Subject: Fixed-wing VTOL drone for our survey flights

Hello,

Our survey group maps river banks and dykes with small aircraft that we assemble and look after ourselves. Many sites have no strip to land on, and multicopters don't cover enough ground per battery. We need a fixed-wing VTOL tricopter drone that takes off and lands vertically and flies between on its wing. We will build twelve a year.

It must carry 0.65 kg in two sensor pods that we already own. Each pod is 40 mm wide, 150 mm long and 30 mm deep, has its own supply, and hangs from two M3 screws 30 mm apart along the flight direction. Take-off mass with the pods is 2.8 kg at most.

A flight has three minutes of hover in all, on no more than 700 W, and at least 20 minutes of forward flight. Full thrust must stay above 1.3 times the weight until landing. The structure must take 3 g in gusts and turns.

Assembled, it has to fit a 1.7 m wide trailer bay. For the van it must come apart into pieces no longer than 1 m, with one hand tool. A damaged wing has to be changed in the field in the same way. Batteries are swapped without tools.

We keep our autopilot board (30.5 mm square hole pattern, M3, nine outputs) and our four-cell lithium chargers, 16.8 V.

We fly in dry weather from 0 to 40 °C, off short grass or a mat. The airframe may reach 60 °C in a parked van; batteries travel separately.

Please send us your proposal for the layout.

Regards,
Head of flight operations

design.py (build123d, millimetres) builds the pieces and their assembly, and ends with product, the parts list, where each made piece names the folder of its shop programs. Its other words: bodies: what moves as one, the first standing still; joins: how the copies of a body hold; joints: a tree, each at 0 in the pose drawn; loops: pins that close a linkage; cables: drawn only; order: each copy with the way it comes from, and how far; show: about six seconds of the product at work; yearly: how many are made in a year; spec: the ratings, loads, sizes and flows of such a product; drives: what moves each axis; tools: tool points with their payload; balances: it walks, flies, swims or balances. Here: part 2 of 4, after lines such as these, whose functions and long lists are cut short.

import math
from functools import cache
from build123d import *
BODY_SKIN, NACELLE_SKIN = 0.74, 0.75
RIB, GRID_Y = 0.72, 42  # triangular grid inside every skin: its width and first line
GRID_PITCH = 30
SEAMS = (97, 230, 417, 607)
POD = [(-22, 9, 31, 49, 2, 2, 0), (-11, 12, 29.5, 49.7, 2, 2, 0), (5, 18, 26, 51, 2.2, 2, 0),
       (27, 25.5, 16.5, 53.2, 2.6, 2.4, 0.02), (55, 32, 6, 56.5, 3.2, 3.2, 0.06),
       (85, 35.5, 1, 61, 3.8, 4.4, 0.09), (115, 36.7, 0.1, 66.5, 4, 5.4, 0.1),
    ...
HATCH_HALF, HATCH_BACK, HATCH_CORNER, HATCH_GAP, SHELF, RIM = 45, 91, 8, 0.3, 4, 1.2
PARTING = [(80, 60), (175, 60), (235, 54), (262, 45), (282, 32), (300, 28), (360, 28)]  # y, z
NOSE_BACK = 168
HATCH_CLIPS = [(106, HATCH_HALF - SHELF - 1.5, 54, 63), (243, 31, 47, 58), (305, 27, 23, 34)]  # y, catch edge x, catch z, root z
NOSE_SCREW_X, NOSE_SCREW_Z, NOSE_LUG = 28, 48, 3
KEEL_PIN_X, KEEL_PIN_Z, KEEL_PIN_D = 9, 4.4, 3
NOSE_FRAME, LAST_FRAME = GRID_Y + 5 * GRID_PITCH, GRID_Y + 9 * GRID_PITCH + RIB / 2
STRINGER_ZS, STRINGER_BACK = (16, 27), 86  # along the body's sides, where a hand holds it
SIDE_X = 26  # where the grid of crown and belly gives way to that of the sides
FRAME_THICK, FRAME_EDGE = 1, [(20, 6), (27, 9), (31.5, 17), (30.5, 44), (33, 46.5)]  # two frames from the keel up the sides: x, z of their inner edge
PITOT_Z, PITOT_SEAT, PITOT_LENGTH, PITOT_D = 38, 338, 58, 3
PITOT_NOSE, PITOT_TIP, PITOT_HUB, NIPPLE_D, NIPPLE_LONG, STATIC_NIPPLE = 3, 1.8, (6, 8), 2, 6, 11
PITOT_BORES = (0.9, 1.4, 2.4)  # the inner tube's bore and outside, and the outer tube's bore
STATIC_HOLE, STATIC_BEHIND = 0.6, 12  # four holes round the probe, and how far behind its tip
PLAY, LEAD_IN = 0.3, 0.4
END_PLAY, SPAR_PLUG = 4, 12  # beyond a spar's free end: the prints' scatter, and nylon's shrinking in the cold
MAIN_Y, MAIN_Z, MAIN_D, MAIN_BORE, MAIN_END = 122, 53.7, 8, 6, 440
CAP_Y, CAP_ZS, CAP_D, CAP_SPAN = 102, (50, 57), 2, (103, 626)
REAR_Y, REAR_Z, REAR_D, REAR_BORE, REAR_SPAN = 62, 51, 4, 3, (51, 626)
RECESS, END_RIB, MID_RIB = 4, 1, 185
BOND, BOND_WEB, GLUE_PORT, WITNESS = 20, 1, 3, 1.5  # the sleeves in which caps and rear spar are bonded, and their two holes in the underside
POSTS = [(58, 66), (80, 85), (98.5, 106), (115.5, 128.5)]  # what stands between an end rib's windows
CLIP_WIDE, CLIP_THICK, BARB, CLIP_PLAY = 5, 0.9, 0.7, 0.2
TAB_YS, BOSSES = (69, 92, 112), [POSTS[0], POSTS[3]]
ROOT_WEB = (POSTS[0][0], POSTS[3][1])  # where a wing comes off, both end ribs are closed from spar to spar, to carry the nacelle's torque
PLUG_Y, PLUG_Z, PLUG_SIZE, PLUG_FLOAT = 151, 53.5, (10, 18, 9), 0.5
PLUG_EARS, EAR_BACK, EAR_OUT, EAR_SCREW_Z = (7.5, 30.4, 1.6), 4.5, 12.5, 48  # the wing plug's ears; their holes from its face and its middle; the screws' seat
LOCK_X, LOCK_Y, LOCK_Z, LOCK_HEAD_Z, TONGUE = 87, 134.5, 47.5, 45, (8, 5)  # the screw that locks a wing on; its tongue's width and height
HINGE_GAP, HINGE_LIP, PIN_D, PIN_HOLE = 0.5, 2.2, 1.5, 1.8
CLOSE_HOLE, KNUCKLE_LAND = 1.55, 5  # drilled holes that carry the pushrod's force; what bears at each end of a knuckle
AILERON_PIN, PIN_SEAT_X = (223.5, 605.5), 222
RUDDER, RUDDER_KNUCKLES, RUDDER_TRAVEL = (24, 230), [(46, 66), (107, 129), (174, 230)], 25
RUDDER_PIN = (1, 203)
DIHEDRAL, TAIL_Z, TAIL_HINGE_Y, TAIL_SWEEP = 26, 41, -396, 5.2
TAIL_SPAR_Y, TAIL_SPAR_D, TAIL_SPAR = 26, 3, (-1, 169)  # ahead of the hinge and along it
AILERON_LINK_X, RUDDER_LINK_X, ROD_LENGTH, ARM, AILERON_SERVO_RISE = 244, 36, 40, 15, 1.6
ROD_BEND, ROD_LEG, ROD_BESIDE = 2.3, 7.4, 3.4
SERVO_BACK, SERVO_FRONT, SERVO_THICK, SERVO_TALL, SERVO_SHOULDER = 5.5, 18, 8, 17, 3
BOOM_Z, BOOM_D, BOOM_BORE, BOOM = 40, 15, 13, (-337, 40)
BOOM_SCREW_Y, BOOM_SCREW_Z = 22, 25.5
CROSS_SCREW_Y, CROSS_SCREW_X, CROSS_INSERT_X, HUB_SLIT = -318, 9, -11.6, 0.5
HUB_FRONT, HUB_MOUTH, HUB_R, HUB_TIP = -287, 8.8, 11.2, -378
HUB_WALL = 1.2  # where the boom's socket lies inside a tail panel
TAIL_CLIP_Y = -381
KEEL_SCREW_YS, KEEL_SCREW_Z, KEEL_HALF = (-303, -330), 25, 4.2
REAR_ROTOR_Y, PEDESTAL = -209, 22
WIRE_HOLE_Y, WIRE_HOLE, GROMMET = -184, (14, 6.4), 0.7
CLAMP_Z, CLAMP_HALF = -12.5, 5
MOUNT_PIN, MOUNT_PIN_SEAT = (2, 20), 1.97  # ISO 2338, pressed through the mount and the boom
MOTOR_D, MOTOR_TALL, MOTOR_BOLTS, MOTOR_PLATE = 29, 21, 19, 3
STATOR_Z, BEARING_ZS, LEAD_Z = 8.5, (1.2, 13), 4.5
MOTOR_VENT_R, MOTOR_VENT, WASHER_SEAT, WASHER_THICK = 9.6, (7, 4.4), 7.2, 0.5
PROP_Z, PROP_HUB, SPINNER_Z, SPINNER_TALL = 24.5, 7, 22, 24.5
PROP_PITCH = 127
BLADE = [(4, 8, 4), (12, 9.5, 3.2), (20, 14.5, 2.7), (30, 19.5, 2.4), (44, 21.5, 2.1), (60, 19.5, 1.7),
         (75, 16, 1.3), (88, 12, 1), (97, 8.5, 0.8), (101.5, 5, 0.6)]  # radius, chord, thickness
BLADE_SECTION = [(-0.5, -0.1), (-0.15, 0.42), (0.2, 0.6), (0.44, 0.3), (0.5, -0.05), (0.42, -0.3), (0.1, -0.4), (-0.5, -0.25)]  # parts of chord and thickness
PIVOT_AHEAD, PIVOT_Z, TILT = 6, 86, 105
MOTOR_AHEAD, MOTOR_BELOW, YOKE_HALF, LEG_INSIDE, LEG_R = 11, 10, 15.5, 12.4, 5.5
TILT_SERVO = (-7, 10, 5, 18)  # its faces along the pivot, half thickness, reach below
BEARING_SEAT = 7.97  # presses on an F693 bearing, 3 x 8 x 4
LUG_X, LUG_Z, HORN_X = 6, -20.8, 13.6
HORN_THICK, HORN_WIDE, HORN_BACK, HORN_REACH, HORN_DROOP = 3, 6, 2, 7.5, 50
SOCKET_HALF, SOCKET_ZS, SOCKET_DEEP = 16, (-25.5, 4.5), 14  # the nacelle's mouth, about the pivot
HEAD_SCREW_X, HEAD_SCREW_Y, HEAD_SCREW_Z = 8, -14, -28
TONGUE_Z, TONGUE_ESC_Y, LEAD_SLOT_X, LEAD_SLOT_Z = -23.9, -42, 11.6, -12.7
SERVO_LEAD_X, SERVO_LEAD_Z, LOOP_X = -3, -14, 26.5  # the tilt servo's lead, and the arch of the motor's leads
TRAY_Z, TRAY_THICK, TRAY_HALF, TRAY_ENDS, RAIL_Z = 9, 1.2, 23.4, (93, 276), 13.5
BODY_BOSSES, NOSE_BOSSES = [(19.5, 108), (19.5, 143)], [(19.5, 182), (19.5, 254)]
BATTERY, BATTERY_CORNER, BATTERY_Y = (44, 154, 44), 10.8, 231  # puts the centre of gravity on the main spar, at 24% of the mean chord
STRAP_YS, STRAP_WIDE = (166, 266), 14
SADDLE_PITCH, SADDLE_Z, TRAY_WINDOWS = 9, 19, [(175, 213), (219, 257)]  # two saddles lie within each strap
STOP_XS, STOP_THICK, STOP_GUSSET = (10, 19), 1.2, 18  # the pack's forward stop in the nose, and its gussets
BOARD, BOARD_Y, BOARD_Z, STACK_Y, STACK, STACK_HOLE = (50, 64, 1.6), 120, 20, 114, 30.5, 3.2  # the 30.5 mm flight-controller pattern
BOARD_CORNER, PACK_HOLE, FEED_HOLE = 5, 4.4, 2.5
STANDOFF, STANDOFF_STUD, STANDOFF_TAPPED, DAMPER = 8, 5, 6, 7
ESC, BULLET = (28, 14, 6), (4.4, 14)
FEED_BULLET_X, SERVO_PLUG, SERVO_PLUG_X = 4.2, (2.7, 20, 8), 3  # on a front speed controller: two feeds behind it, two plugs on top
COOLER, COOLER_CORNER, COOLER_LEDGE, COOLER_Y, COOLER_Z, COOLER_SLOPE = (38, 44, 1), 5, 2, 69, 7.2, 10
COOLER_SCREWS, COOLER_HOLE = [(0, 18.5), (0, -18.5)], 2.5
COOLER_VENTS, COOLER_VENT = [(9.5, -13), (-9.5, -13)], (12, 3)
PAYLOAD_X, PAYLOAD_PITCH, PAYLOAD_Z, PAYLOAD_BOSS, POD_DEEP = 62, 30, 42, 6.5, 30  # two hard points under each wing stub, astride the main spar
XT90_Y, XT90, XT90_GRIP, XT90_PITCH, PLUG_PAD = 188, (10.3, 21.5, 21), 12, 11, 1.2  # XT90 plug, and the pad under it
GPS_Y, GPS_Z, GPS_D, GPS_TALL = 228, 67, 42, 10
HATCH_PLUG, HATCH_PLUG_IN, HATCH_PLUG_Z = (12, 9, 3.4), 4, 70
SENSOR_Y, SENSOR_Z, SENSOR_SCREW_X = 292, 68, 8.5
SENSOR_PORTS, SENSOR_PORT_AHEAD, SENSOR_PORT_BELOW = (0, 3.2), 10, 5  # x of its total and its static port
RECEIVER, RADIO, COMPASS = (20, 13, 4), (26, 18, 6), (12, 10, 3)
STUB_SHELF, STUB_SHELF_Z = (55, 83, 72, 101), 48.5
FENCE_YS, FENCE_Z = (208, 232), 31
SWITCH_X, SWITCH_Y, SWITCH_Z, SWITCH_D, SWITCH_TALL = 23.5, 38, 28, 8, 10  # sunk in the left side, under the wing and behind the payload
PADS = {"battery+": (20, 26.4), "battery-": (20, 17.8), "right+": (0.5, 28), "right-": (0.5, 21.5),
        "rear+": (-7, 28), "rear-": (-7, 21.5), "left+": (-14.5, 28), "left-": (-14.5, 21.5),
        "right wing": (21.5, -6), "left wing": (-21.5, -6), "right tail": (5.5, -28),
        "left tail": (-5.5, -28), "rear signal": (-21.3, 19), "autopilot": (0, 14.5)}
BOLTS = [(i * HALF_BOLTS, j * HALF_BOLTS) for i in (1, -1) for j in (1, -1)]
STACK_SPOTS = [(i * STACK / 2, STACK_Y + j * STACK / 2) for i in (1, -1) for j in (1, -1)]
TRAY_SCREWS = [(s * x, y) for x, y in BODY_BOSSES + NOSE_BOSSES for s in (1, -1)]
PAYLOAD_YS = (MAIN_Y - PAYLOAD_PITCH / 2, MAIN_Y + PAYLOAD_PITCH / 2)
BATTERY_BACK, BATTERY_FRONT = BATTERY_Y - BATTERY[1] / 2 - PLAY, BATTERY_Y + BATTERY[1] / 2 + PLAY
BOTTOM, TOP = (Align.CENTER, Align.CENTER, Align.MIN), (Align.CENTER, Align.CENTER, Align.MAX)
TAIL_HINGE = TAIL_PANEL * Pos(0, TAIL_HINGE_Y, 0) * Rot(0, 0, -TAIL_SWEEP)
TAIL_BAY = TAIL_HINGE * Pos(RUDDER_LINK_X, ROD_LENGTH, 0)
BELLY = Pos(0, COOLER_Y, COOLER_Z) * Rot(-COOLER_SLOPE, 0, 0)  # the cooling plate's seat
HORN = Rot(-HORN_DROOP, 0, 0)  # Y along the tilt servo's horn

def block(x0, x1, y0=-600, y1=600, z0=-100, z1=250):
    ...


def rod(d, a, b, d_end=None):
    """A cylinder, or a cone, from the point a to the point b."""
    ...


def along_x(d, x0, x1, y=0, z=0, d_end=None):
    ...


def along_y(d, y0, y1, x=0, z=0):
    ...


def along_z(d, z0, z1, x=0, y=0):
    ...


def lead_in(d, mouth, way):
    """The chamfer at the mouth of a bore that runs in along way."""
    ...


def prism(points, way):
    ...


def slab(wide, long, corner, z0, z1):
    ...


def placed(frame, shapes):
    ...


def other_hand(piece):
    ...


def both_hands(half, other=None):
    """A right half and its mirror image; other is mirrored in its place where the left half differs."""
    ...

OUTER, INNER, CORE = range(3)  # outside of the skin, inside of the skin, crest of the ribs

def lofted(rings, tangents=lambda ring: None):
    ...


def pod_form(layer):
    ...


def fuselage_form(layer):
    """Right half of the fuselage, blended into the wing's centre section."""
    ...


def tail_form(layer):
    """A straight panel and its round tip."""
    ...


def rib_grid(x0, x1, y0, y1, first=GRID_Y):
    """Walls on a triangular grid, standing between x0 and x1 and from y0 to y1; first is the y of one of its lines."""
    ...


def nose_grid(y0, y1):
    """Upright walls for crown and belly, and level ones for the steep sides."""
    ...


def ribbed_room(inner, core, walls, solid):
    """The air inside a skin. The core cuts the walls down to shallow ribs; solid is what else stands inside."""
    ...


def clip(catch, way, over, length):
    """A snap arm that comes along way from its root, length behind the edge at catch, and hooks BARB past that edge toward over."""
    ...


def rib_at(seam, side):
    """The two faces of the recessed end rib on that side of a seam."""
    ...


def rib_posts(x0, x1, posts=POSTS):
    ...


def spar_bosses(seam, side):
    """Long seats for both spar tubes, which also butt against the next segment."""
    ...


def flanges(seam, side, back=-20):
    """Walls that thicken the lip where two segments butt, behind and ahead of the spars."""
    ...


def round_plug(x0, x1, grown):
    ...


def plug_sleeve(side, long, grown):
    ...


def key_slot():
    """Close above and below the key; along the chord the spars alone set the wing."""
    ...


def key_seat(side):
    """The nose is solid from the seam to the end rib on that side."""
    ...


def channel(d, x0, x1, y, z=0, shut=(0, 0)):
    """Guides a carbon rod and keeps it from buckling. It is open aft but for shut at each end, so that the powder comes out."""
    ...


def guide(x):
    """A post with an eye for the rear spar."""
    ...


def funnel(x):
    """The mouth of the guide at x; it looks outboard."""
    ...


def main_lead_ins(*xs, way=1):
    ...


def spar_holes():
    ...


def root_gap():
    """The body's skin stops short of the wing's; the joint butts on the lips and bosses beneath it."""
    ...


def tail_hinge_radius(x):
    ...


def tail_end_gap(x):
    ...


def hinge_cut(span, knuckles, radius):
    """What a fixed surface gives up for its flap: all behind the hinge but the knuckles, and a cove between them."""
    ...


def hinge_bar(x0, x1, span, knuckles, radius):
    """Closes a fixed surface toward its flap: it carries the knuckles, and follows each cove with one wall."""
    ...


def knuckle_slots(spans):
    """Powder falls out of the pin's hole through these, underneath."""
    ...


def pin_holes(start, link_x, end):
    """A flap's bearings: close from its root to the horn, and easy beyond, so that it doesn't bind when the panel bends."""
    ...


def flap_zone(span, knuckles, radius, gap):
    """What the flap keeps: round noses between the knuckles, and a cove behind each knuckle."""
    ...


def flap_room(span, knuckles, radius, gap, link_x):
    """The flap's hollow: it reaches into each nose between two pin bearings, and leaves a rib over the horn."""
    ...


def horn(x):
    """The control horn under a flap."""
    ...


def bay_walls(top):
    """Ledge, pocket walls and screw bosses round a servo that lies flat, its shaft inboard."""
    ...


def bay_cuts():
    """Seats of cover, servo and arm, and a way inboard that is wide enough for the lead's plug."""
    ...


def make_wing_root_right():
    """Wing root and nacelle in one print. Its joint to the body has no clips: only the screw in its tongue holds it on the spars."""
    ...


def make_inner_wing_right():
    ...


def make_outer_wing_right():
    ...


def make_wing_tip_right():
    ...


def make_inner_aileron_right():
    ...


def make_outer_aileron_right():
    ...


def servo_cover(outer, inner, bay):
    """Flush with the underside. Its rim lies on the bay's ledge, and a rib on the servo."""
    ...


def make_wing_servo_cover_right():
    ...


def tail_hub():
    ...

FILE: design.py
@cache
def tail_half():
    """A panel with its half of the boom socket. The halves are screwed together at the keel; a screw through the boom draws the slit on top shut."""
    # Parted on the centre line, because the whole tail is wider than the powder bed
    walls = [*placed(TAIL_HINGE, rib_grid(8, 188, TAIL_SPAR_Y - GRID_PITCH - RIB / 2, 112, TAIL_SPAR_Y)), block(-10, END_RIB)]
    solid = [along_y(BOOM_D + 2 * HUB_WALL, BOOM[0] - 2, HUB_FRONT, 0, BOOM_Z), *placed(TAIL_BAY, bay_walls(10)),
             *placed(TAIL_HINGE, [*hinge_bar(RUDDER[0] - RIB, 240, RUDDER, RUDDER_KNUCKLES, tail_hinge_radius),
                                  along_x(PIN_HOLE + 2 * RIB, -10, RUDDER[0]), block(-10, 4, -BOND_WEB / 2, BOND_WEB / 2, -15, 15)]),  # and the pin's seat
             block(-10, END_RIB, TAIL_CLIP_Y, TAIL_CLIP_Y + 13), block(6, 7.5, TAIL_CLIP_Y - 1.5, TAIL_CLIP_Y + 5),  # catch and root of the clip
             along_x(8.2, BOOM_D / 2, 25, CROSS_SCREW_Y, BOOM_Z),
             *placed(TAIL_HINGE, [block(-20, TAIL_SPAR[1] + 1.3, TAIL_SPAR_Y - RIB / 2, TAIL_SPAR_Y + RIB / 2, -15, 15),
                                  channel(TAIL_SPAR_D, -20, TAIL_SPAR[1] + 1.3, TAIL_SPAR_Y, shut=(30, 1))])]
    with BuildPart() as keel:
        with BuildSketch(Plane.YZ.offset(-1)):
            with Locations(*((y, KEEL_SCREW_Z + 4) for y in KEEL_SCREW_YS)):
                RectangleRounded(10, 16, 4)
        extrude(amount=KEEL_HALF + 1)
    with BuildPart() as p:
        add([tail_form(OUTER), tail_hub(), keel.part])
        add(TAIL_HINGE * hinge_cut(RUDDER, RUDDER_KNUCKLES, tail_hinge_radius), mode=Mode.SUBTRACT)
        split(bisect_by=Plane.YZ)
        add([along_y(BOOM_D, BOOM[0], HUB_FRONT + 1, 0, BOOM_Z), along_y(11, BOOM[0] - 13, BOOM[0] + 1, 0, BOOM_Z),
             block(-1, HUB_SLIT / 2, BOOM[0] - 2, HUB_FRONT + 1, BOOM_Z),
             along_x(6.2, -CROSS_INSERT_X, 28, CROSS_SCREW_Y, BOOM_Z), *placed(TAIL_BAY, bay_cuts()),
             *placed(TAIL_HINGE, [along_x(PIN_HOLE, -10, RUDDER_PIN[1] + PLAY), along_x(TAIL_SPAR_D + PLAY, -20, TAIL_SPAR[1] + PLAY, TAIL_SPAR_Y)])],
            mode=Mode.SUBTRACT)
        add(placed(TAIL_HINGE, knuckle_slots([(a, min(b, RUDDER_PIN[1])) for a, b in RUDDER_KNUCKLES])), mode=Mode.SUBTRACT)
        add(ribbed_room(tail_form(INNER), tail_form(CORE), walls, solid), mode=Mode.SUBTRACT)
    return p.part


def make_tail_right():
    with BuildPart() as p:
        add(tail_half())
        add([along_x(3.4, -1, KEEL_HALF + 1, y, KEEL_SCREW_Z) for y in KEEL_SCREW_YS], mode=Mode.SUBTRACT)
        add([along_x(3.4, 0, 14, CROSS_SCREW_Y, BOOM_Z), along_x(6.2, CROSS_SCREW_X, 14, CROSS_SCREW_Y, BOOM_Z)], mode=Mode.SUBTRACT)
        add(clip((-END_RIB, TAIL_CLIP_Y, TAIL_Z + 1.5), (-1, 0, 0), (0, 1, 0), 7))
    return p.part


def make_tail_left():
    with BuildPart() as p:
        add(tail_half().mirror(Plane.YZ))
        add([along_x(4, -KEEL_HALF - 1, 1, y, KEEL_SCREW_Z) for y in KEEL_SCREW_YS], mode=Mode.SUBTRACT)
        add(along_x(4, -14, 0, CROSS_SCREW_Y, BOOM_Z), mode=Mode.SUBTRACT)
    return p.part


@cache
def make_ruddervator_right():
    with BuildPart() as room:
        add(tail_form(INNER))
        add(TAIL_HINGE * flap_room(RUDDER, RUDDER_KNUCKLES, tail_hinge_radius, tail_end_gap, RUDDER_LINK_X), mode=Mode.INTERSECT)
    with BuildPart() as p:
        add(tail_form(OUTER))
        add(TAIL_HINGE * flap_zone(RUDDER, RUDDER_KNUCKLES, tail_hinge_radius, tail_end_gap), mode=Mode.INTERSECT)
        add(room.part, mode=Mode.SUBTRACT)
        add(TAIL_HINGE * horn(RUDDER_LINK_X))
        add(placed(TAIL_HINGE, pin_holes(RUDDER_PIN[0], RUDDER_LINK_X, RUDDER_PIN[1])), mode=Mode.SUBTRACT)
    return p.part


@cache
def make_tail_servo_cover_right():
    return servo_cover(tail_form(OUTER), tail_form(INNER), TAIL_BAY)


# ================================================================ fuselage
def hatch_plan(grown=0):
    """All that lies under the hatch's outline."""
    with BuildPart() as p:
        with BuildSketch(Plane.XY.offset(-10)):
            with Locations((0, HATCH_BACK - grown)):
                RectangleRounded(2 * (HATCH_HALF + grown), 300, HATCH_CORNER + grown, align=(Align.CENTER, Align.MIN))
        extrude(amount=120)
    return p.part


def above_parting(lift=0):
    """All above the seam between the hatch and what it lies on."""
    with BuildPart() as p:
        with BuildSketch(Plane.YZ.offset(-60)) as side:
            Polygon(*((y, z + lift) for y, z in PARTING), (PARTING[-1][0], 120), (PARTING[0][0], 120), align=None)
            fillet(side.vertices().filter_by_position(Axis.X, PARTING[1][0], PARTING[-2][0]), 40)
        extrude(amount=120)
    return p.part


def screw_bosses(spots):
    return [along_z(5.6, -1, TRAY_Z, x, y) for x, y in spots]


def pilot_holes(spots):
    return [along_z(1.7, 3, TRAY_Z + 1, x, y) for x, y in spots]


def hatch_catch(y, x, z, _):
    return block(x, HATCH_HALF + 1, y - 4, y + 4, z, z + 8)


def hatch_stop(y, x, z, _):
    """Ahead of a clip: the hatch can't slide forward until its front is lifted."""
    return block(x - 2, HATCH_HALF + 1, y + CLIP_WIDE / 2 + 2 * PLAY, y + 5, z, z + 8)


def keel_lug(y0, y1):
    return block(KEEL_PIN_X - 3.5, KEEL_PIN_X + 3.5, y0, y1, -1, KEEL_PIN_Z + 3)


def nose_lug(y0, y1):
    """Stands on the wing's lower skin, and carries the screw from which the nose and the battery hang."""
    with BuildPart() as p:
        with BuildSketch(Plane.XZ.offset(-y1)):
            Polygon((NOSE_SCREW_X - 3.5, NOSE_SCREW_Z - 3), (NOSE_SCREW_X + 6, 40.5), (HATCH_HALF + 1, 40.5), (HATCH_HALF + 1, NOSE_SCREW_Z + 5),
                    (NOSE_SCREW_X - 1.5, NOSE_SCREW_Z + 5), (NOSE_SCREW_X - 3.5, NOSE_SCREW_Z + 3), align=None)
        extrude(amount=y1 - y0)
    return p.part


def at_nose_screw(d, y0, y1):
    return along_y(d, y0, y1, NOSE_SCREW_X, NOSE_SCREW_Z)


def stub_shelf():
    """In a wing stub, for a radio and the compass."""
    x0, x1, y0, y1 = STUB_SHELF
    return [block(x0, x1, y0, y1, STUB_SHELF_Z - RIB, STUB_SHELF_Z), *(block(x0, x1, y, y + RIB, 30, STUB_SHELF_Z) for y in (y0 + 2, y1 - 5))]


def hard_points():
    """Bosses for a payload pod's two inserts; they stand just proud of the stub's underside."""
    return [along_z(7.6, PAYLOAD_Z, PAYLOAD_Z + PAYLOAD_BOSS, PAYLOAD_X, y) for y in PAYLOAD_YS]


def frames():
    """From the keel, which the aircraft lands on, up the side and out to each hard point; a rib between the two hangs the pod on the main spar."""
    outline = [(-1, -1), (-1, FRAME_EDGE[0][1]), *FRAME_EDGE, (PAYLOAD_X, FRAME_EDGE[-1][1]), (PAYLOAD_X, -1)]
    return [*(prism([(x, y - FRAME_THICK / 2, z) for x, z in outline], (0, FRAME_THICK, 0)) for y in PAYLOAD_YS),
            block(PAYLOAD_X - FRAME_THICK / 2, PAYLOAD_X + FRAME_THICK / 2, PAYLOAD_YS[0] + 2.5, PAYLOAD_YS[1] - 2.5, 30, 75)]


def battery_stop():
    """A cheek from keel to rim ahead of the pack, on two gussets into the chin; the cooling air passes between the two cheeks."""
    face, top = BATTERY_FRONT + STOP_THICK, PARTING[-1][1] + 1
    gusset = [(face, 0), (face, top), (face + STOP_GUSSET, top - STOP_GUSSET / 2), (face + STOP_GUSSET, 0)]
    return [block(STOP_XS[0], HATCH_HALF, BATTERY_FRONT, face, 0, top), *(prism([(x, y, z) for y, z in gusset], (STOP_THICK, 0, 0)) for x in STOP_XS)]


def cooler_seat():
    """The frame round the belly's opening."""
    return BELLY * slab(COOLER[0] + 2.4, COOLER[1] + 2.4, COOLER_CORNER + 1.2, -10, 1.4)


def cooler_bosses():
    return [BELLY * along_z(5.6, 0, 6, *at) for at in COOLER_SCREWS]


def cooler_opening():
    wide, long, _ = COOLER
    with BuildPart() as p:
        add([slab(wide + 0.4, long + 0.4, COOLER_CORNER + 0.2, -10, 0), slab(wide - 2 * COOLER_LEDGE, long - 2 * COOLER_LEDGE, COOLER_CORNER - COOLER_LEDGE, -1, 2)])
        add([along_z(5.6, 0, 6, *at) for at in COOLER_SCREWS], mode=Mode.SUBTRACT)
        add([along_z(1.7, -1, 7, *at) for at in COOLER_SCREWS])
    return BELLY * p.part


def make_cooling_plate():
    """Shuts the belly behind the tray, and passes the rear speed controller's heat to the outside air; the bay's air leaves by its slots."""
    with BuildPart() as p:
        with BuildSketch():
            RectangleRounded(*COOLER[:2], COOLER_CORNER)
            with Locations(*COOLER_SCREWS):
                Circle(COOLER_HOLE / 2, mode=Mode.SUBTRACT)
            with Locations(*COOLER_VENTS):
                SlotOverall(*COOLER_VENT, mode=Mode.SUBTRACT)
        extrude(amount=COOLER[2])
    return p.part


def make_centre_body():
    end, middle = rib_at(SEAMS[0], -1), (HATCH_HALF + HATCH_GAP, HATCH_HALF + HATCH_GAP + BODY_SKIN)
    spar_seat = REAR_SPAN[0] + 4
    opening = hatch_plan(HATCH_GAP) & above_parting().fuse(block(-60, 60, NOSE_BACK, 400))
    coaming = (hatch_plan(HATCH_GAP + BODY_SKIN) & above_parting(-RIM).fuse(block(-60, 60, NOSE_BACK - RIM, 400))) - hatch_plan(-SHELF)
    walls = [*rib_grid(-5, end[1], GRID_Y - 0.8 * GRID_PITCH, 206), block(*end), block(*middle, 0, 190),
             block(-5, middle[1], NOSE_BACK - RIM, NOSE_BACK + 1), *flanges(SEAMS[0], -1),
             *(block(SIDE_X, HATCH_HALF, STRINGER_BACK, NOSE_BACK, z - 0.6, z + 0.6) for z in STRINGER_ZS)]
    solid = [coaming, block(-5, HATCH_HALF, NOSE_BACK, 400), hatch_catch(*HATCH_CLIPS[0]), *plug_sleeve(-1, PLUG_SIZE[0], 1), *spar_bosses(SEAMS[0], -1),
             block(*end, *ROOT_WEB, 30, 75), key_seat(-1), *rib_posts(*middle, (POSTS[0], PAYLOAD_YS)), along_x(REAR_D + 2, middle[0], spar_seat, REAR_Y, REAR_Z), *guide(spar_seat),
             block(LOCK_X - 4.5, SEAMS[0], BOSSES[1][1] - 1, LOCK_Y + TONGUE[0] / 2 + 0.5, 30, LOCK_Z),  # seat of the wing's tongue
             *stub_shelf(), *hard_points(), *frames(), cooler_seat(), *cooler_bosses(),
             # boom socket, on a web from keel to crown
             along_y(BOOM_D + 2.4, POD[0][0] - 1, BOOM[1] + 1.2, 0, BOOM_Z),
             block(-1, 0.5, -30, BOOM[1]), block(-1, 40, -30, -12), along_z(9, 0, BOOM_Z, 0, BOOM_SCREW_Y),
             # seats of the tray and of the nose
             *screw_bosses(BODY_BOSSES), keel_lug(NOSE_BACK - 2, NOSE_BACK + 1),
             nose_lug(NOSE_BACK - NOSE_LUG, NOSE_BACK + 1), at_nose_screw(6.4, NOSE_BACK - 7.5, NOSE_BACK)]
    with BuildPart() as p:
        add(fuselage_form(OUTER))
        add(hard_points())
        add([opening, root_gap()], mode=Mode.SUBTRACT)
        add([*spar_holes()[:2], round_plug(SEAMS[0] - PLUG_SIZE[0] - 1, SEAMS[0] + 1, PLAY / 2), key_slot(), *pilot_holes(BODY_BOSSES),
             along_y(BOOM_D + 0.2, POD[0][0] - 1, BOOM[1], 0, BOOM_Z), along_y(BOOM_BORE, 0, BOOM[1] + 2, 0, BOOM_Z),
             lead_in(BOOM_D + 0.2, (0, POD[0][0], BOOM_Z), (0, 1, 0)), along_z(6.4, 0, BOOM_SCREW_Z, 0, BOOM_SCREW_Y),
             along_z(4, 0, BOOM_SCREW_Z + 5.5, 0, BOOM_SCREW_Y), along_z(3.2, 0, BOOM_Z, 0, BOOM_SCREW_Y)], mode=Mode.SUBTRACT)
        add([*main_lead_ins(SEAMS[0], way=-1), lead_in(REAR_D + PLAY, (SEAMS[0], REAR_Y, REAR_Z), (-1, 0, 0)), funnel(spar_seat),
             at_nose_screw(2.3, NOSE_BACK - 9, NOSE_BACK + 2),
             along_y(KEEL_PIN_D + PLAY, NOSE_BACK - 4, NOSE_BACK + 2, KEEL_PIN_X, KEEL_PIN_Z)], mode=Mode.SUBTRACT)
        add([cooler_opening(), along_z(3.2, 30, LOCK_Z + 1, LOCK_X, LOCK_Y), along_z(6.2, 30, LOCK_HEAD_Z, LOCK_X, LOCK_Y),
             *(along_z(4, 30, PAYLOAD_Z + PAYLOAD_BOSS + 1, PAYLOAD_X, y) for y in PAYLOAD_YS)], mode=Mode.SUBTRACT)
        add(ribbed_room(fuselage_form(INNER), fuselage_form(CORE), walls, solid), mode=Mode.SUBTRACT)
    at_switch = lambda d, x: along_x(d, x, HATCH_HALF, SWITCH_Y, SWITCH_Z)
    with BuildPart() as left:  # with the arming switch's seat
        add(p.part)
        add(at_switch(SWITCH_D + 5, SWITCH_X - 2) & Pos(-BODY_SKIN / 2, 0, 0) * pod_form(OUTER))
        add([at_switch(SWITCH_D + 0.2, SWITCH_X - 3), at_switch(SWITCH_D + 2.6, SWITCH_X)], mode=Mode.SUBTRACT)
    return both_hands(p.part, left.part)


def make_lower_nose():
    """Under the hatch, located on the body by two pins at the keel, and screwed to it on top."""
    keel_pin = pointed(along_y(KEEL_PIN_D, NOSE_BACK - 3, NOSE_BACK + 1.5, KEEL_PIN_X, KEEL_PIN_Z))
    walls = [*nose_grid(NOSE_BACK - 2, LAST_FRAME), block(-5, 50, NOSE_BACK - 2, NOSE_BACK + RIM), above_parting(-RIM)]
    solid = [*screw_bosses(NOSE_BOSSES), *(hatch_catch(*c) for c in HATCH_CLIPS[1:]), hatch_stop(*HATCH_CLIPS[-1]), *battery_stop(),
             keel_lug(NOSE_BACK - 1, NOSE_BACK + 2), nose_lug(NOSE_BACK - 1, NOSE_BACK + NOSE_LUG)]
    zone = lambda wall: block(-5, HATCH_HALF - wall, NOSE_BACK - wall, 400) - above_parting(wall)
    with BuildPart() as p:
        add(fuselage_form(OUTER))
        add(zone(0), mode=Mode.INTERSECT)
        add([*pilot_holes(NOSE_BOSSES), at_nose_screw(3.3, NOSE_BACK - 2, NOSE_BACK + 5)], mode=Mode.SUBTRACT)
        add(block(5, 8, 305, 318, 0, 20), mode=Mode.SUBTRACT)  # air inlet
        add(keel_pin)
        add(ribbed_room(fuselage_form(INNER) & zone(BODY_SKIN), fuselage_form(CORE), [w - above_parting(2) for w in walls], solid), mode=Mode.SUBTRACT)
    return both_hands(p.part)


def make_hatch():
    clips = [clip((x, y, z), (0, 0, -1), (1, 0, 0), root - z) for y, x, z, root in HATCH_CLIPS]
    walls = [*rib_grid(-5, HATCH_HALF + 2, HATCH_BACK - 2, NOSE_FRAME + RIB / 2),
             *nose_grid(NOSE_FRAME - RIB / 2, LAST_FRAME), block(-5, 50, 200, 400) - above_parting(RIM)]
    seat = along_z(GPS_D + 2, GPS_Z + 5, 100, 0, GPS_Y).cut(along_z(GPS_D + 0.2, GPS_Z, GPS_Z + GPS_TALL, 0, GPS_Y),
                                                            along_z(GPS_D - 3, GPS_Z, 100, 0, GPS_Y))  # for the satellite receiver
    solid = [seat, along_z(5, SENSOR_Z, 100, SENSOR_SCREW_X, SENSOR_Y), along_y(PITOT_HUB[0], PITOT_SEAT, 360, 0, PITOT_Z), *clips,
             *(block(x, HATCH_HALF + 1, y - 3, y + 3, root, root + 1.6) for y, x, _, root in HATCH_CLIPS)]
    zone = lambda wall: hatch_plan(-wall) & above_parting(-wall)
    with BuildPart() as p:
        add(fuselage_form(OUTER))
        add(zone(0), mode=Mode.INTERSECT)
        add([along_y(PITOT_D + 0.2, PITOT_SEAT - 1, 360, 0, PITOT_Z), lead_in(PITOT_D + 0.2, (0, PITOT_SEAT, PITOT_Z), (0, 1, 0)),
             along_z(1.7, SENSOR_Z - 1, SENSOR_Z + 6, SENSOR_SCREW_X, SENSOR_Y)], mode=Mode.SUBTRACT)
        add(clips)
        add(ribbed_room(fuselage_form(INNER) & zone(BODY_SKIN), fuselage_form(CORE), [w & above_parting(-2) for w in walls], solid), mode=Mode.SUBTRACT)
    return both_hands(p.part)


def make_wing_root_left():
    return other_hand(make_wing_root_right())


def make_inner_wing_left():
    return other_hand(make_inner_wing_right())


def make_outer_wing_left():
    return other_hand(make_outer_wing_right())


def make_wing_tip_left():
    return other_hand(make_wing_tip_right())


def make_inner_aileron_left():
    return other_hand(make_inner_aileron_right())


def make_outer_aileron_left():
    return other_hand(make_outer_aileron_right())


def make_wing_servo_cover_left():
    return other_hand(make_wing_servo_cover_right())


def make_ruddervator_left():
    return other_hand(make_ruddervator_right())


def make_tail_servo_cover_left():
    return other_hand(make_tail_servo_cover_right())


# ================================================================ tilting head, about its pivot
def tilt_servo_outline(grown=0):
    """The servo seen along its shaft, which lies in the middle of its round head."""
    half, reach = TILT_SERVO[2] + grown, TILT_SERVO[3] + grown
    with BuildSketch() as s:
        Circle(half)
        Rectangle(2 * half, reach, align=(Align.CENTER, Align.MAX))
    return s.sketch

def make_tilt_cradle():
    """Plugs into the nacelle, and carries the servo, the pivot and the speed controller."""
    wide, high, middle = 2 * SOCKET_HALF - PLAY, SOCKET_ZS[1] - SOCKET_ZS[0] - PLAY, sum(SOCKET_ZS) / 2
    with BuildPart() as p:
        with BuildSketch(Plane.XZ.offset(PIVOT_AHEAD)):
            with Locations((0, middle)):
                RectangleRounded(wide, high, 3.4)
        extrude(amount=SOCKET_DEEP)
        chamfer(p.edges().group_by(Axis.Y)[0], 0.4)
        with BuildSketch(Plane.XZ.offset(PIVOT_AHEAD + 1.4)):
            with Locations((0, middle)):
                RectangleRounded(wide - 2.6, high - 2.6, 2.1)
        extrude(amount=SOCKET_DEEP, mode=Mode.SUBTRACT)
        # servo pocket and the cheek for the pivot
        with BuildSketch(Plane.YZ.offset(TILT_SERVO[0] - 1)):
            Circle(PIVOT_AHEAD)
            Rectangle(2 * PIVOT_AHEAD, 24.5, align=(Align.CENTER, Align.MAX))
        extrude(amount=LUG_X - TILT_SERVO[0] + 1)
        with BuildSketch(Plane.YZ.offset(LUG_X)):  # a hood over the servo's head
            Circle(PIVOT_AHEAD)
            Rectangle(2 * PIVOT_AHEAD, 7, align=(Align.CENTER, Align.MAX))
        extrude(amount=TILT_SERVO[1] - LUG_X)
        with BuildSketch(Plane.YZ.offset(-LEG_INSIDE + 0.5)):
            Circle(PIVOT_AHEAD)
            with Locations((-PIVOT_AHEAD - 0.5, -8)):
                Rectangle(PIVOT_AHEAD + 0.5, 12, align=(Align.MIN, Align.MIN))
        extrude(amount=LEG_INSIDE + TILT_SERVO[0] - 1)
        add(along_x(5.6, -LEG_INSIDE, -10))
        with BuildSketch(Plane.YZ.offset(TILT_SERVO[0] - 0.1)):
            add(tilt_servo_outline(0.1))
        extrude(amount=20, mode=Mode.SUBTRACT)
        add([along_x(4, -15, 0), along_x(1.7, -1, 10, 0, LUG_Z)], mode=Mode.SUBTRACT)
        # the servo's plug passes this slot, and its lead runs along it as the servo slides in
        add(block(SERVO_LEAD_X - 2, LEAD_SLOT_X, -10, 0, SERVO_LEAD_Z - 1.7, SERVO_LEAD_Z + 1.7), mode=Mode.SUBTRACT)
        # slots for the motor's leads, on either hand, and for cooling air
        with BuildSketch(Plane.XZ):
            with Locations((LEAD_SLOT_X, LEAD_SLOT_Z), (-LEAD_SLOT_X, LEAD_SLOT_Z)):
                RectangleRounded(4.2, 8, 1.5)
            with Locations((LEAD_SLOT_X, LUG_Z), (-LEAD_SLOT_X, LUG_Z)):
                Circle(2)
        extrude(amount=10, mode=Mode.SUBTRACT)
        add(block(-8, 8, TONGUE_ESC_Y - ESC[0] / 2 - 1, -15, TONGUE_Z - 1, TONGUE_Z))
        for x in (HEAD_SCREW_X, -HEAD_SCREW_X):
            add(along_z(5.2, SOCKET_ZS[0] + 1, HEAD_SCREW_Z + 10.5, x, HEAD_SCREW_Y))
            add(along_z(1.7, HEAD_SCREW_Z, 0, x, HEAD_SCREW_Y), mode=Mode.SUBTRACT)
    return p.part


def motor_vents(z0, z1):
    """The four cooling slots of a motor's base."""
    with BuildPart() as p:
        with BuildSketch(Plane.XY.offset(z0)):
            with PolarLocations(MOTOR_VENT_R, 4):
                SlotOverall(*MOTOR_VENT, rotation=90)
        extrude(amount=z1 - z0)
    return p.solids()


def motor_seat(face):
    """The motor's M3 on 19 mm pattern with a seat for each washer, and its cooling slots; face is the plate's back, and looks away from the motor."""
    holes = [hole for at in BOLTS for hole in (along_z(3.3, -MOTOR_PLATE - 1, 0, *at), along_z(WASHER_SEAT, -WASHER_THICK, 0, *at))]
    return placed(face, [*holes, *motor_vents(-MOTOR_PLATE - 1, 0)])


def horn_outline(back, grown=0):
    """The tilt horn from back behind its shaft to its outer screw."""
    with BuildPart() as p:
        with BuildSketch(Plane.YZ.offset(HORN_X - HORN_THICK)):
            with Locations(((HORN_REACH - back) / 2, 0)):
                SlotCenterToCenter(HORN_REACH + back, HORN_WIDE + grown)
        extrude(amount=HORN_THICK)
    return HORN * p.part


def at_horn_screws(d, x0, x1):
    return [HORN * along_x(d, x0, x1, y) for y in (0, HORN_REACH)]


def make_tilt_yoke():
    """Carries the motor; the thick leg takes the servo's whole horn in a slot and is screwed to it twice, the other holds the bearing."""
    back = MOTOR_AHEAD - MOTOR_PLATE
    with BuildPart() as p:
        with BuildSketch(Plane.YZ):
            Circle(LEG_R)
            Polygon((1.2, 5.35), (-4.8, -2.45), (back - 2, -15), (MOTOR_AHEAD, -15), (MOTOR_AHEAD, 2.5), (back, 2.5), align=None)
        extrude(amount=YOKE_HALF, both=True)
        add(block(-LEG_INSIDE, HORN_X - HORN_THICK, -10, back), mode=Mode.SUBTRACT)
        add(along_y(MOTOR_D - 1, back, MOTOR_AHEAD, 0, -MOTOR_BELOW))
        add([*motor_seat(Plane.XZ.offset(-back).location * Pos(0, -MOTOR_BELOW)), along_y(7, 0, 20, 0, -MOTOR_BELOW)], mode=Mode.SUBTRACT)
        add([along_x(BEARING_SEAT, -20, 0), lead_in(BEARING_SEAT, (-YOKE_HALF, 0, 0), (1, 0, 0))], mode=Mode.SUBTRACT)
        add([horn_outline(10, 0.1), *at_horn_screws(2.2, HORN_X - 1, 20)], mode=Mode.SUBTRACT)
    return p.part


def make_tilt_servo():
    with BuildPart() as p:
        with BuildSketch(Plane.YZ.offset(TILT_SERVO[0])):
            add(tilt_servo_outline())
        extrude(amount=TILT_SERVO[1] - TILT_SERVO[0])
        add(block(LUG_X, LUG_X + 1.5, -4, 4, LUG_Z - 2.8, -10))
        add([along_x(4.1, 6.9, 12), along_x(2.4, 0, 12, 0, LUG_Z)], mode=Mode.SUBTRACT)
    return p.part


def make_tilt_horn():
    with BuildPart() as p:
        add([horn_outline(HORN_BACK), along_x(4, 7, HORN_X)])
        add(at_horn_screws(2, 8, 20), mode=Mode.SUBTRACT)
    return p.part


def ring(outside, bore, z0, z1):
    with BuildPart() as p:
        with BuildSketch(Plane.XY.offset(z0)):
            Circle(outside / 2)
            Circle(bore / 2, mode=Mode.SUBTRACT)
        extrude(amount=z1 - z0)
    return p.part


def make_pivot_inner_ring():
    return ring(4.6, 3, 0, 4)


def make_pivot_outer_ring():
    with BuildPart() as p:
        add([ring(8, 6.6, 0, 4), ring(9.5, 6.6, 3.1, 4), ring(7, 4.7, 0.4, 3.6)])
    return p.part


# ================================================================ rotors: z along the shaft, from the motor's mounting face
def make_rear_motor_mount():
    """About the boom's axis: a slit ring, a saddle and a pedestal. A cross pin sets it upright, and the ring then grips."""
    under = PEDESTAL - MOTOR_PLATE
    post = MOTOR_VENT_R - MOTOR_VENT[1] / 2 - 0.2  # the pedestal ends inside the motor's cooling slots
    with BuildPart() as p:
        with BuildSketch(Plane.XZ):
            Circle(BOOM_D / 2 + 2.5)
            with Locations((0, CLAMP_Z + 2)):
                RectangleRounded(2 * CLAMP_HALF, 12, 1)
        extrude(amount=4.5, both=True)
        with BuildSketch(Plane.YZ):
            Polygon((-12.5, 5), (12.5, 5), (12.5, 9.5), (post, 14), (post, under), (-post, under), (-post, 14), (-12.5, 9.5), align=None)
        extrude(amount=2.8, both=True)
        add([block(-post, post, -2.8, 2.8, 4, under), along_z(MOTOR_D, under, PEDESTAL)])
        add([along_y(BOOM_D, -20, 20), lead_in(BOOM_D, (0, 4.5, 0), (0, -1, 0)), block(-0.6, 0.6, -20, 20, -20, 0)], mode=Mode.SUBTRACT)
        add([along_x(3.4, 0, 10, 0, CLAMP_Z), along_x(4, -10, 0, 0, CLAMP_Z), along_z(7, PEDESTAL - 1, PEDESTAL),
             along_x(MOUNT_PIN_SEAT, -15, 15)], mode=Mode.SUBTRACT)
        # the motor's screws and their driver pass straight up, beside the ring
        add([*motor_seat(Pos(0, 0, under) * Rot(180, 0, 0)), *(along_z(WASHER_SEAT, -20, under, *at) for at in BOLTS)], mode=Mode.SUBTRACT)
    return p.part


def make_motor_base():
    with BuildPart() as p:
        with BuildSketch(Plane.XZ):
            Polygon((4.5, 0), (13.2, 0), (MOTOR_D / 2, 1.5), (MOTOR_D / 2, 6.4), (13.4, 6.4), (13.4, 4.5),
                    (5.8, 4.5), (5.8, 17), (4.5, 17), (4.5, BEARING_ZS[1]), (3.8, BEARING_ZS[1]),
                    (3.8, BEARING_ZS[0] + 4), (4.5, BEARING_ZS[0] + 4), align=None)
        revolve(axis=Axis.Z)
        add([*(along_z(3, 0, 4.5, *at) for at in BOLTS), *motor_vents(0, 4.5)], mode=Mode.SUBTRACT)
        add(block(-MOTOR_D, -8, -3.2, 3.2, LEAD_Z - 1.2, 7), mode=Mode.SUBTRACT)  # way out for the leads
    return p.part


def make_motor_winding():
    """Twelve laminated teeth, each with its coil."""
    with BuildPart() as p:
        with BuildSketch(Plane.XY.offset(STATOR_Z)):
            Circle(11.8)
            Circle(10.9, mode=Mode.SUBTRACT)
            with PolarLocations(11.4, 12, start_angle=15):
                Rectangle(2, 1.2, mode=Mode.SUBTRACT)
            Circle(7)
            Circle(5.8, mode=Mode.SUBTRACT)
        extrude(amount=8)
        with PolarLocations(8.9, 12):
            with Locations((0, 0, STATOR_Z + 4)):
                Box(4.4, 3.3, 10.6)
    return p.part


def make_motor_bearing():
    return ring(9, 4.04, 0, 4)


def make_motor_bell():
    """Bell, fourteen magnets and the shaft with its M5 stud."""
    with BuildPart() as p:
        with BuildSketch(Plane.XZ):
            Polygon((0, 0.3), (2.8, 0.3), (2.8, 1.1), (2, 1.1), (2, 17.1), (3.2, 17.1), (3.2, 18.8),
                    (13.5, 18.8), (13.5, 7), (MOTOR_D / 2, 7), (MOTOR_D / 2, 19.8), (13.8, MOTOR_TALL),
                    (2.5, MOTOR_TALL), (2.5, 39.5), (2, 40), (0, 40), align=None)
        revolve(axis=Axis.Z)
        with BuildSketch(Plane.XY.offset(STATOR_Z)):
            with PolarLocations(12.85, 14):
                Rectangle(1.5, 4.2)
        extrude(amount=8)
        with BuildSketch(Plane.XY.offset(18)):
            with PolarLocations(9.3, 6):
                Circle(3.2)
        extrude(amount=4, mode=Mode.SUBTRACT)
    return p.part


def make_spinner_plate():
    with BuildPart() as p:
        with BuildSketch(Plane.XZ):
            Polygon((2.55, MOTOR_TALL), (MOTOR_D / 2, MOTOR_TALL), (MOTOR_D / 2, SPINNER_Z), (12.3, SPINNER_Z),
                    (12.3, 23.2), (12.7, 23.2), (12.2, 24.2), (11.3, 24.2), (11.3, SPINNER_Z),
                    (6.5, SPINNER_Z), (6.5, PROP_Z), (2.55, PROP_Z), align=None)
        revolve(axis=Axis.Z)
    return p.part


def make_spinner():
    with BuildPart() as p:
        with BuildSketch(Plane.XZ.shift_origin((0, 0, SPINNER_Z))):
            with BuildLine():
                ThreePointArc((14.3, 0), (10.8, 12), (0.6, SPINNER_TALL))
                Polyline((0.6, SPINNER_TALL), (0, SPINNER_TALL), (0, SPINNER_TALL - 2), (0.6, SPINNER_TALL - 2))
                ThreePointArc((0.6, SPINNER_TALL - 2), (9.6, 12), (12.8, 2.6))
                Polyline((12.8, 2.6), (12.8, 1.15), (12.35, 1.15), (12.35, 0), (14.3, 0))
            make_face()
        revolve(axis=Axis.Z)
        with BuildSketch(Plane.YZ):
            with Locations((0, PROP_Z)):
                RectangleRounded(11.4, 2 * PROP_HUB + 1.6, 2.5)
        extrude(amount=20, both=True, mode=Mode.SUBTRACT)
    return p.part


@cache
def make_propeller():
    """8 x 5 inch, right-handed."""
    sections = []
    for r, chord, thick in BLADE:
        twist = min(math.degrees(math.atan(PROP_PITCH / (2 * math.pi * r))), 12 + 1.3 * r)
        frame = Pos(r, 0, PROP_Z + PROP_HUB / 2 + r / 70) * Rot(twist, 0, 0)
        sections.append([(frame * Pos(0, y * chord, z * thick)).position for y, z in BLADE_SECTION])
    blade = lofted(sections)
    with BuildPart() as p:
        add(along_z(13, PROP_Z, PROP_Z + PROP_HUB).rotate(Axis.Z, 90))
        add([blade, blade.rotate(Axis.Z, 180)])
        add(along_z(5.05, 0, 50), mode=Mode.SUBTRACT)
    return p.part


def make_reverse_propeller():
    return other_hand(make_propeller())


# ================================================================ servos and linkage of the control surfaces: z along the shaft, from the arm's middle
def make_servo():
    with BuildPart() as p:
        with BuildSketch(Plane.XY.offset(SERVO_SHOULDER)):
            with Locations(((SERVO_FRONT - SERVO_BACK) / 2, 0)):
                RectangleRounded(SERVO_FRONT + SERVO_BACK, SERVO_THICK, 0.8)
        extrude(amount=SERVO_TALL)
        add(along_z(4.1, 0, SERVO_SHOULDER + 3.1), mode=Mode.SUBTRACT)
    return p.part


def make_servo_arm():
    with BuildPart() as p:
        with BuildSketch(Plane.XY.offset(-1)):
            Circle(3.2)
            Polygon((0, -3), (ARM, -2.2), (ARM, 2.2), (0, 3), align=None)
            with Locations((ARM, 0)):
                Circle(2.2)
                Circle(CLOSE_HOLE / 2, mode=Mode.SUBTRACT)
        extrude(amount=2)
        add([along_z(6, 0, 2.6), along_z(4, -2, SERVO_SHOULDER + 3)])
    return p.part


def make_pushrod():
    """Hard-drawn wire with a leg at each end; it runs along x, and the legs point to +z."""
    with BuildPart() as p:
        with BuildLine(Plane.XZ) as path:
            FilletPolyline((0, ROD_LEG), (0, 0), (ROD_LENGTH, 0), (ROD_LENGTH, ROD_LEG), radius=ROD_BEND)
        with BuildSketch(Plane.XY.offset(ROD_LEG)):
            Circle(PIN_D / 2)
        sweep(path=path.line)
    return p.part


def make_keeper():
    return ring(5, PIN_D - 0.09, 0, 1)


def pin(d, span):
    with BuildPart() as p:
        Cylinder(d / 2, span[1] - span[0], align=BOTTOM)
    return p.part


def make_aileron_pin():
    return pointed(pin(PIN_D, AILERON_PIN))


def make_ruddervator_pin():
    return pointed(pin(PIN_D, RUDDER_PIN))


def static_nipple(out):
    """The point so far out along the probe's static nipple, which leans back toward the sensor's second port."""
    rise = SENSOR_Z - SENSOR_PORT_BELOW - PITOT_Z
    return Vector(0, -PITOT_HUB[1] / 2, 0) + Vector(SENSOR_PORTS[1], -rise, rise).normalized() * out


def make_pitot_tube():
    """A pitot-static probe, along y from its hub's shoulder. The inner tube leads from the tip to the straight nipple;
    the gap round it leads from the side holes to the leaning one."""
    (hub, long), holes_y = PITOT_HUB, PITOT_LENGTH - STATIC_BEHIND
    with BuildPart() as p:
        with BuildSketch():
            Polygon((0, -long - NIPPLE_LONG), (NIPPLE_D / 2, -long - NIPPLE_LONG), (NIPPLE_D / 2, -long), (hub / 2, -long), (hub / 2, 0), (PITOT_D / 2, 0),
                    (PITOT_D / 2, PITOT_LENGTH - PITOT_NOSE), (PITOT_TIP / 2, PITOT_LENGTH), (0, PITOT_LENGTH), align=None)
        revolve(axis=Axis.Y)
        add(rod(NIPPLE_D, static_nipple(1), static_nipple(STATIC_NIPPLE)))
        add([along_y(PITOT_BORES[2], 1 - long, holes_y + 1), rod(1, static_nipple(0.5), static_nipple(STATIC_NIPPLE + 1)),
             along_x(STATIC_HOLE, -PITOT_D, PITOT_D, holes_y), along_z(STATIC_HOLE, -PITOT_D, PITOT_D, 0, holes_y)], mode=Mode.SUBTRACT)
        add(along_y(PITOT_BORES[1], -long, holes_y + 2))
        add(along_y(PITOT_BORES[0], -long - NIPPLE_LONG, PITOT_LENGTH), mode=Mode.SUBTRACT)
    return p.part


def pointed(stock):
    """Rod or tube, with its ends chamfered to find the holes."""
    with BuildPart() as p:
        add(stock)
        chamfer([face.outer_wire().edge() for face in p.faces().filter_by(GeomType.PLANE)], 0.3)
    return p.part


def make_main_spar():
    return pointed(ring(MAIN_D, MAIN_BORE, 0, 2 * MAIN_END))


def make_spar_plug():
    """Keeps the main spar between its two blind ends, and gives when the nylon shrinks."""
    return pin(MAIN_BORE, (0, SPAR_PLUG))


def make_rear_spar():
    return pointed(ring(REAR_D, REAR_BORE, 0, REAR_SPAN[1] - REAR_SPAN[0]))


def make_spar_cap():
    return pointed(pin(CAP_D, CAP_SPAN))


def make_tail_spar():
    return pointed(pin(TAIL_SPAR_D, TAIL_SPAR))


def wire_slot(grown):
    with BuildPart() as p:
        with BuildSketch(Plane.YZ):
            with Locations((WIRE_HOLE_Y, 0)):
                SlotOverall(WIRE_HOLE[0] + 2 * grown, WIRE_HOLE[1] + 2 * grown)
        extrude(amount=-10)
    return p.part


def make_boom():
    """Along y, about its axis, with holes for the body's screw, the tail's screw, the motor's leads and the pin of its mount."""
    with BuildPart() as p:
        add(pointed(along_y(BOOM_D, *BOOM)))
        add([along_y(BOOM_BORE, *BOOM), along_z(3.1, -10, 0, 0, BOOM_SCREW_Y), along_x(3.1, -10, 10, CROSS_SCREW_Y), wire_slot(GROMMET),
             along_x(MOUNT_PIN[0] + 0.05, -10, 10, REAR_ROTOR_Y)], mode=Mode.SUBTRACT)
    return p.part


def make_grommet():
    """Keeps the motor's leads off the carbon's edge; drawn as it lies in the boom's wall."""
    tube = lambda outside, bore: along_y(outside, *BOOM) - along_y(bore, *BOOM)
    with BuildPart() as p:
        add(wire_slot(2 * GROMMET) & tube(BOOM_D + 1, BOOM_BORE - 1))
        add([tube(BOOM_D, BOOM_BORE) - wire_slot(GROMMET), wire_slot(0)], mode=Mode.SUBTRACT)
    return p.part


# ================================================================ equipment
def make_equipment_tray():
    """Battery cradle in front; behind it, under the hatch too, posts for the boards."""
    floor, (y0, y1), half, rib = TRAY_Z + TRAY_THICK, TRAY_ENDS, BATTERY[0] / 2, TRAY_THICK / 2
    saddles = [y + way * SADDLE_PITCH / 2 for y in STRAP_YS for way in (-1, 1)]
    with BuildPart() as p:
        with BuildSketch(Plane.XY.offset(TRAY_Z)):
            with Locations((0, (y0 + y1) / 2)):
                RectangleRounded(2 * TRAY_HALF, y1 - y0, 1)
            with Locations(*((s * (half + 2), at) for s in (1, -1) for at in STRAP_YS)):
                Rectangle(4, STRAP_WIDE + 1, mode=Mode.SUBTRACT)
            for back, front in TRAY_WINDOWS:
                with Locations((0, (back + front) / 2)):
                    RectangleRounded(24, front - back, 5, mode=Mode.SUBTRACT)
            with Locations((0, BOARD_Y + 5)):
                RectangleRounded(20, 48, 3, mode=Mode.SUBTRACT)  # room for the rear speed controller's feeds
            with Locations(*TRAY_SCREWS):
                Circle(1.25, mode=Mode.SUBTRACT)
        extrude(amount=TRAY_THICK)
        # two rails run from the front posts past the screws to the last saddle
        add([block(s * STACK / 2 - rib, s * STACK / 2 + rib, STACK_Y + STACK / 2, saddles[-1], TRAY_Z, BOARD_Z - 3) for s in (1, -1)])
        # the saddles fill each strap's loop from the floor to the pack, so that its pull only squeezes them
        add([block(-half, half, y - rib, y + rib, TRAY_Z, SADDLE_Z) for y in saddles])
        with BuildSketch(Plane.XZ.offset(-BATTERY_BACK)):
            with Locations((0, RAIL_Z)):
                add(battery_outline())
        extrude(amount=-BATTERY[1], mode=Mode.SUBTRACT)
        # the rear stop, and fences at the battery's sides; the forward stop is in the nose
        add(block(-16.5, 16.5, BATTERY_BACK - TRAY_THICK, BATTERY_BACK, TRAY_Z, RAIL_Z + 9))
        add([block(s * (TRAY_HALF - 1), s * TRAY_HALF, *FENCE_YS, floor - 0.5, FENCE_Z) for s in (1, -1)])
        add([along_z(7.6, TRAY_Z, BOARD_Z, *spot) for spot in STACK_SPOTS])
        add([along_z(4, 0, BOARD_Z, *spot) for spot in STACK_SPOTS], mode=Mode.SUBTRACT)
    return p.part


def make_power_board():
    with BuildPart() as p:
        with BuildSketch():
            RectangleRounded(*BOARD[:2], BOARD_CORNER)
            with Locations((0, STACK_Y - BOARD_Y)):
                with GridLocations(STACK, STACK, 2, 2):
                    Circle(STACK_HOLE / 2, mode=Mode.SUBTRACT)
            for name, pad in PADS.items():
                if name[-1] in "+-":
                    with Locations(pad):
                        Circle((PACK_HOLE if "battery" in name else FEED_HOLE) / 2, mode=Mode.SUBTRACT)
        extrude(amount=BOARD[2])
    return p.part


def make_autopilot():
    with BuildPart() as p:
        with BuildSketch():
            RectangleRounded(37, 37, 3.2)
            with GridLocations(STACK, STACK, 2, 2):
                Circle(2.2, mode=Mode.SUBTRACT)
        extrude(amount=1.6)
        with Locations((0, -2, 1.6)):
            Box(14, 14, 1.4, align=BOTTOM)  # processor
        with Locations((0, 16.2, 1.6), (0, -16.2, 1.6)):
            Box(22, 4.6, 4.2, align=BOTTOM)  # sockets
        with Locations((16.2, 0, 1.6), (-16.2, 0, 1.6)):
            Box(4.6, 20, 4.2, align=BOTTOM)
        with Locations((5, 9, 1.6), (-5, 9, 1.6)):
            Box(3, 3, 1, align=BOTTOM)  # gyro, barometer
    return p.part


def make_standoff():
    with BuildPart() as p:
        with BuildSketch():
            RegularPolygon(2.5, 6, major_radius=False)
        extrude(amount=STANDOFF)
        add(along_z(3, -STANDOFF_STUD, 0))
        add(along_z(3, STANDOFF - STANDOFF_TAPPED, STANDOFF), mode=Mode.SUBTRACT)
    return p.part


def make_damper():
    flange = (DAMPER - 1.6) / 2
    with BuildPart() as p:
        add([ring(6, 3.05, 0, flange), ring(4.4, 3.05, 0, DAMPER), ring(6, 3.05, DAMPER - flange, DAMPER)])
    return p.part


def case(x, y, z, corner=1):
    """A bought unit in its shrink sleeve or box, standing on z = 0."""
    with BuildPart() as p:
        Box(x, y, z, align=BOTTOM)
        fillet(p.edges().filter_by(Axis.X if x >= y else Axis.Y), corner)
    return p.part


def make_speed_controller():
    return case(*ESC, 2)


def make_control_receiver():
    return case(*RECEIVER)


def make_telemetry_radio():
    return case(*RADIO)


def battery_outline():
    with BuildSketch() as s:
        RectangleRounded(BATTERY[0], BATTERY[2], BATTERY_CORNER, align=(Align.CENTER, Align.MIN))
    return s.sketch


def make_battery():
    """Eight 21700 cells, two by two by two, and ahead of them the protection board and fuse, in one wrap."""
    with BuildPart() as p:
        with BuildSketch(Plane.XZ):
            add(battery_outline())
        extrude(amount=BATTERY[1] / 2, both=True)
        fillet(p.edges().group_by(Axis.Y)[0] + p.edges().group_by(Axis.Y)[-1], 1.5)
    return p.part


def make_strap():
    with BuildPart() as p:
        with BuildSketch(Plane.XZ):
            for grown, mode in ((1, Mode.ADD), (0, Mode.SUBTRACT)):
                with BuildSketch(mode=Mode.PRIVATE) as loop:
                    with Locations((0, -grown)):
                        Rectangle(BATTERY[0] + 2 * grown, BATTERY[2] + RAIL_Z - TRAY_Z + 2 * grown, align=(Align.CENTER, Align.MIN))
                    fillet(loop.vertices().group_by(Axis.Y)[-1], BATTERY_CORNER + grown)
                add(loop.sketch_local, mode=mode)
        extrude(amount=STRAP_WIDE / 2, both=True)
    return p.part


def make_battery_socket():
    with BuildPart() as p:
        Box(*XT90, align=BOTTOM)
        with Locations((0, 0, XT90[2])):
            Box(XT90[0] - 2, XT90[1] - 2, 11, align=TOP, mode=Mode.SUBTRACT)
    return p.part


def make_battery_plug():
    with BuildPart() as p:
        Box(*XT90[:2], XT90_GRIP, align=BOTTOM)
        Box(XT90[0] - 2, XT90[1] - 2, 10.9, align=TOP)
    return p.part


def make_plug_pad():
    with BuildPart() as p:
        Box(XT90[2] + XT90_GRIP, XT90[1], PLUG_PAD, align=BOTTOM)
    return p.part


def wing_connector(pins):
    """Two 3.5 mm power contacts, whose tapers find each other first, and five for signals; the mating face is z = 0.
    The socket has ears at its back, which stop on the body's sleeve; the plug's ears lie above its middle, so that it goes in one way up only."""
    long, wide, high = PLUG_SIZE
    power, signals = (6, -6), [(1.5, -2.4), (1.5, 0), (1.5, 2.4), (-1.5, -1.2), (-1.5, 1.2)]
    with BuildPart() as p:
        Box(high, wide, long, align=TOP)
        if pins:
            add([*(along_z(3.5, 0, 4.3, 0, y) for y in power), *(rod(3.5, (0, y, 4.3), (0, y, 5), 2.1) for y in power), *(along_z(0.9, 0, 3.5, *at) for at in signals)])
            Box(*PLUG_EARS[::-1], align=(Align.MIN, Align.CENTER, Align.MAX))
            add([along_x(2.2 + 2 * PLUG_FLOAT, -1, high, way * EAR_OUT, -EAR_BACK) for way in (1, -1)], mode=Mode.SUBTRACT)
        else:
            add([*(along_z(3.5, -5.5, 0, 0, y) for y in power), *(lead_in(3.5, (0, y, 0), (0, 0, -1)) for y in power),
                 *(along_z(0.9, -5.5, 0, *at) for at in signals)], mode=Mode.SUBTRACT)
            with Locations((0, 0, -long)):
                Box(4, wide + 2, 1, align=TOP)
    return p.part


def make_wing_socket():
    return wing_connector(False)


def make_wing_plug():
    return wing_connector(True)


def make_bullet_connector():
    """A mated pair in its sleeve."""
    return pointed(pin(BULLET[0], (0, BULLET[1])))


def make_servo_plug():
    """A mated pair, standing on its edge."""
    return case(*SERVO_PLUG, 0.5)


def make_compass():
    return case(*COMPASS)


def make_hatch_plug():
    """Goes in along +y, and ends at y = 0."""
    with BuildPart() as p:
        Box(*HATCH_PLUG, align=(Align.CENTER, Align.MAX, Align.CENTER))
    return p.part


def make_satellite_receiver():
    with BuildPart() as p:
        Cylinder(GPS_D / 2, GPS_TALL, align=BOTTOM)
        fillet(p.edges().group_by(Axis.Z)[0], 2)
        with Locations((0, HATCH_PLUG_IN - GPS_D / 2, HATCH_PLUG_Z - GPS_Z)):  # its socket, which grips the plug
            Box(HATCH_PLUG[0] - 0.04, *HATCH_PLUG[1:], align=(Align.CENTER, Align.MAX, Align.CENTER), mode=Mode.SUBTRACT)
    return p.part


def make_airspeed_sensor():
    """Hangs under z = 0."""
    with BuildPart() as p:
        with BuildSketch():
            RectangleRounded(23, 16, 2)
            with Locations((SENSOR_SCREW_X, 0), (-SENSOR_SCREW_X, 0)):
                Circle(1.2, mode=Mode.SUBTRACT)
        extrude(amount=-1.6)
        Box(10, 12, 8, align=TOP)
        add([along_y(NIPPLE_D, 0, SENSOR_PORT_AHEAD, x, -SENSOR_PORT_BELOW) for x in SENSOR_PORTS])
    return p.part


def make_safety_switch():
    with BuildPart() as p:
        Cylinder(SWITCH_D / 2, SWITCH_TALL, align=BOTTOM)
        Cylinder(SWITCH_D / 2 + 1, 1.5, align=TOP)
        Cylinder(3, 3.3, align=TOP)
    return p.part
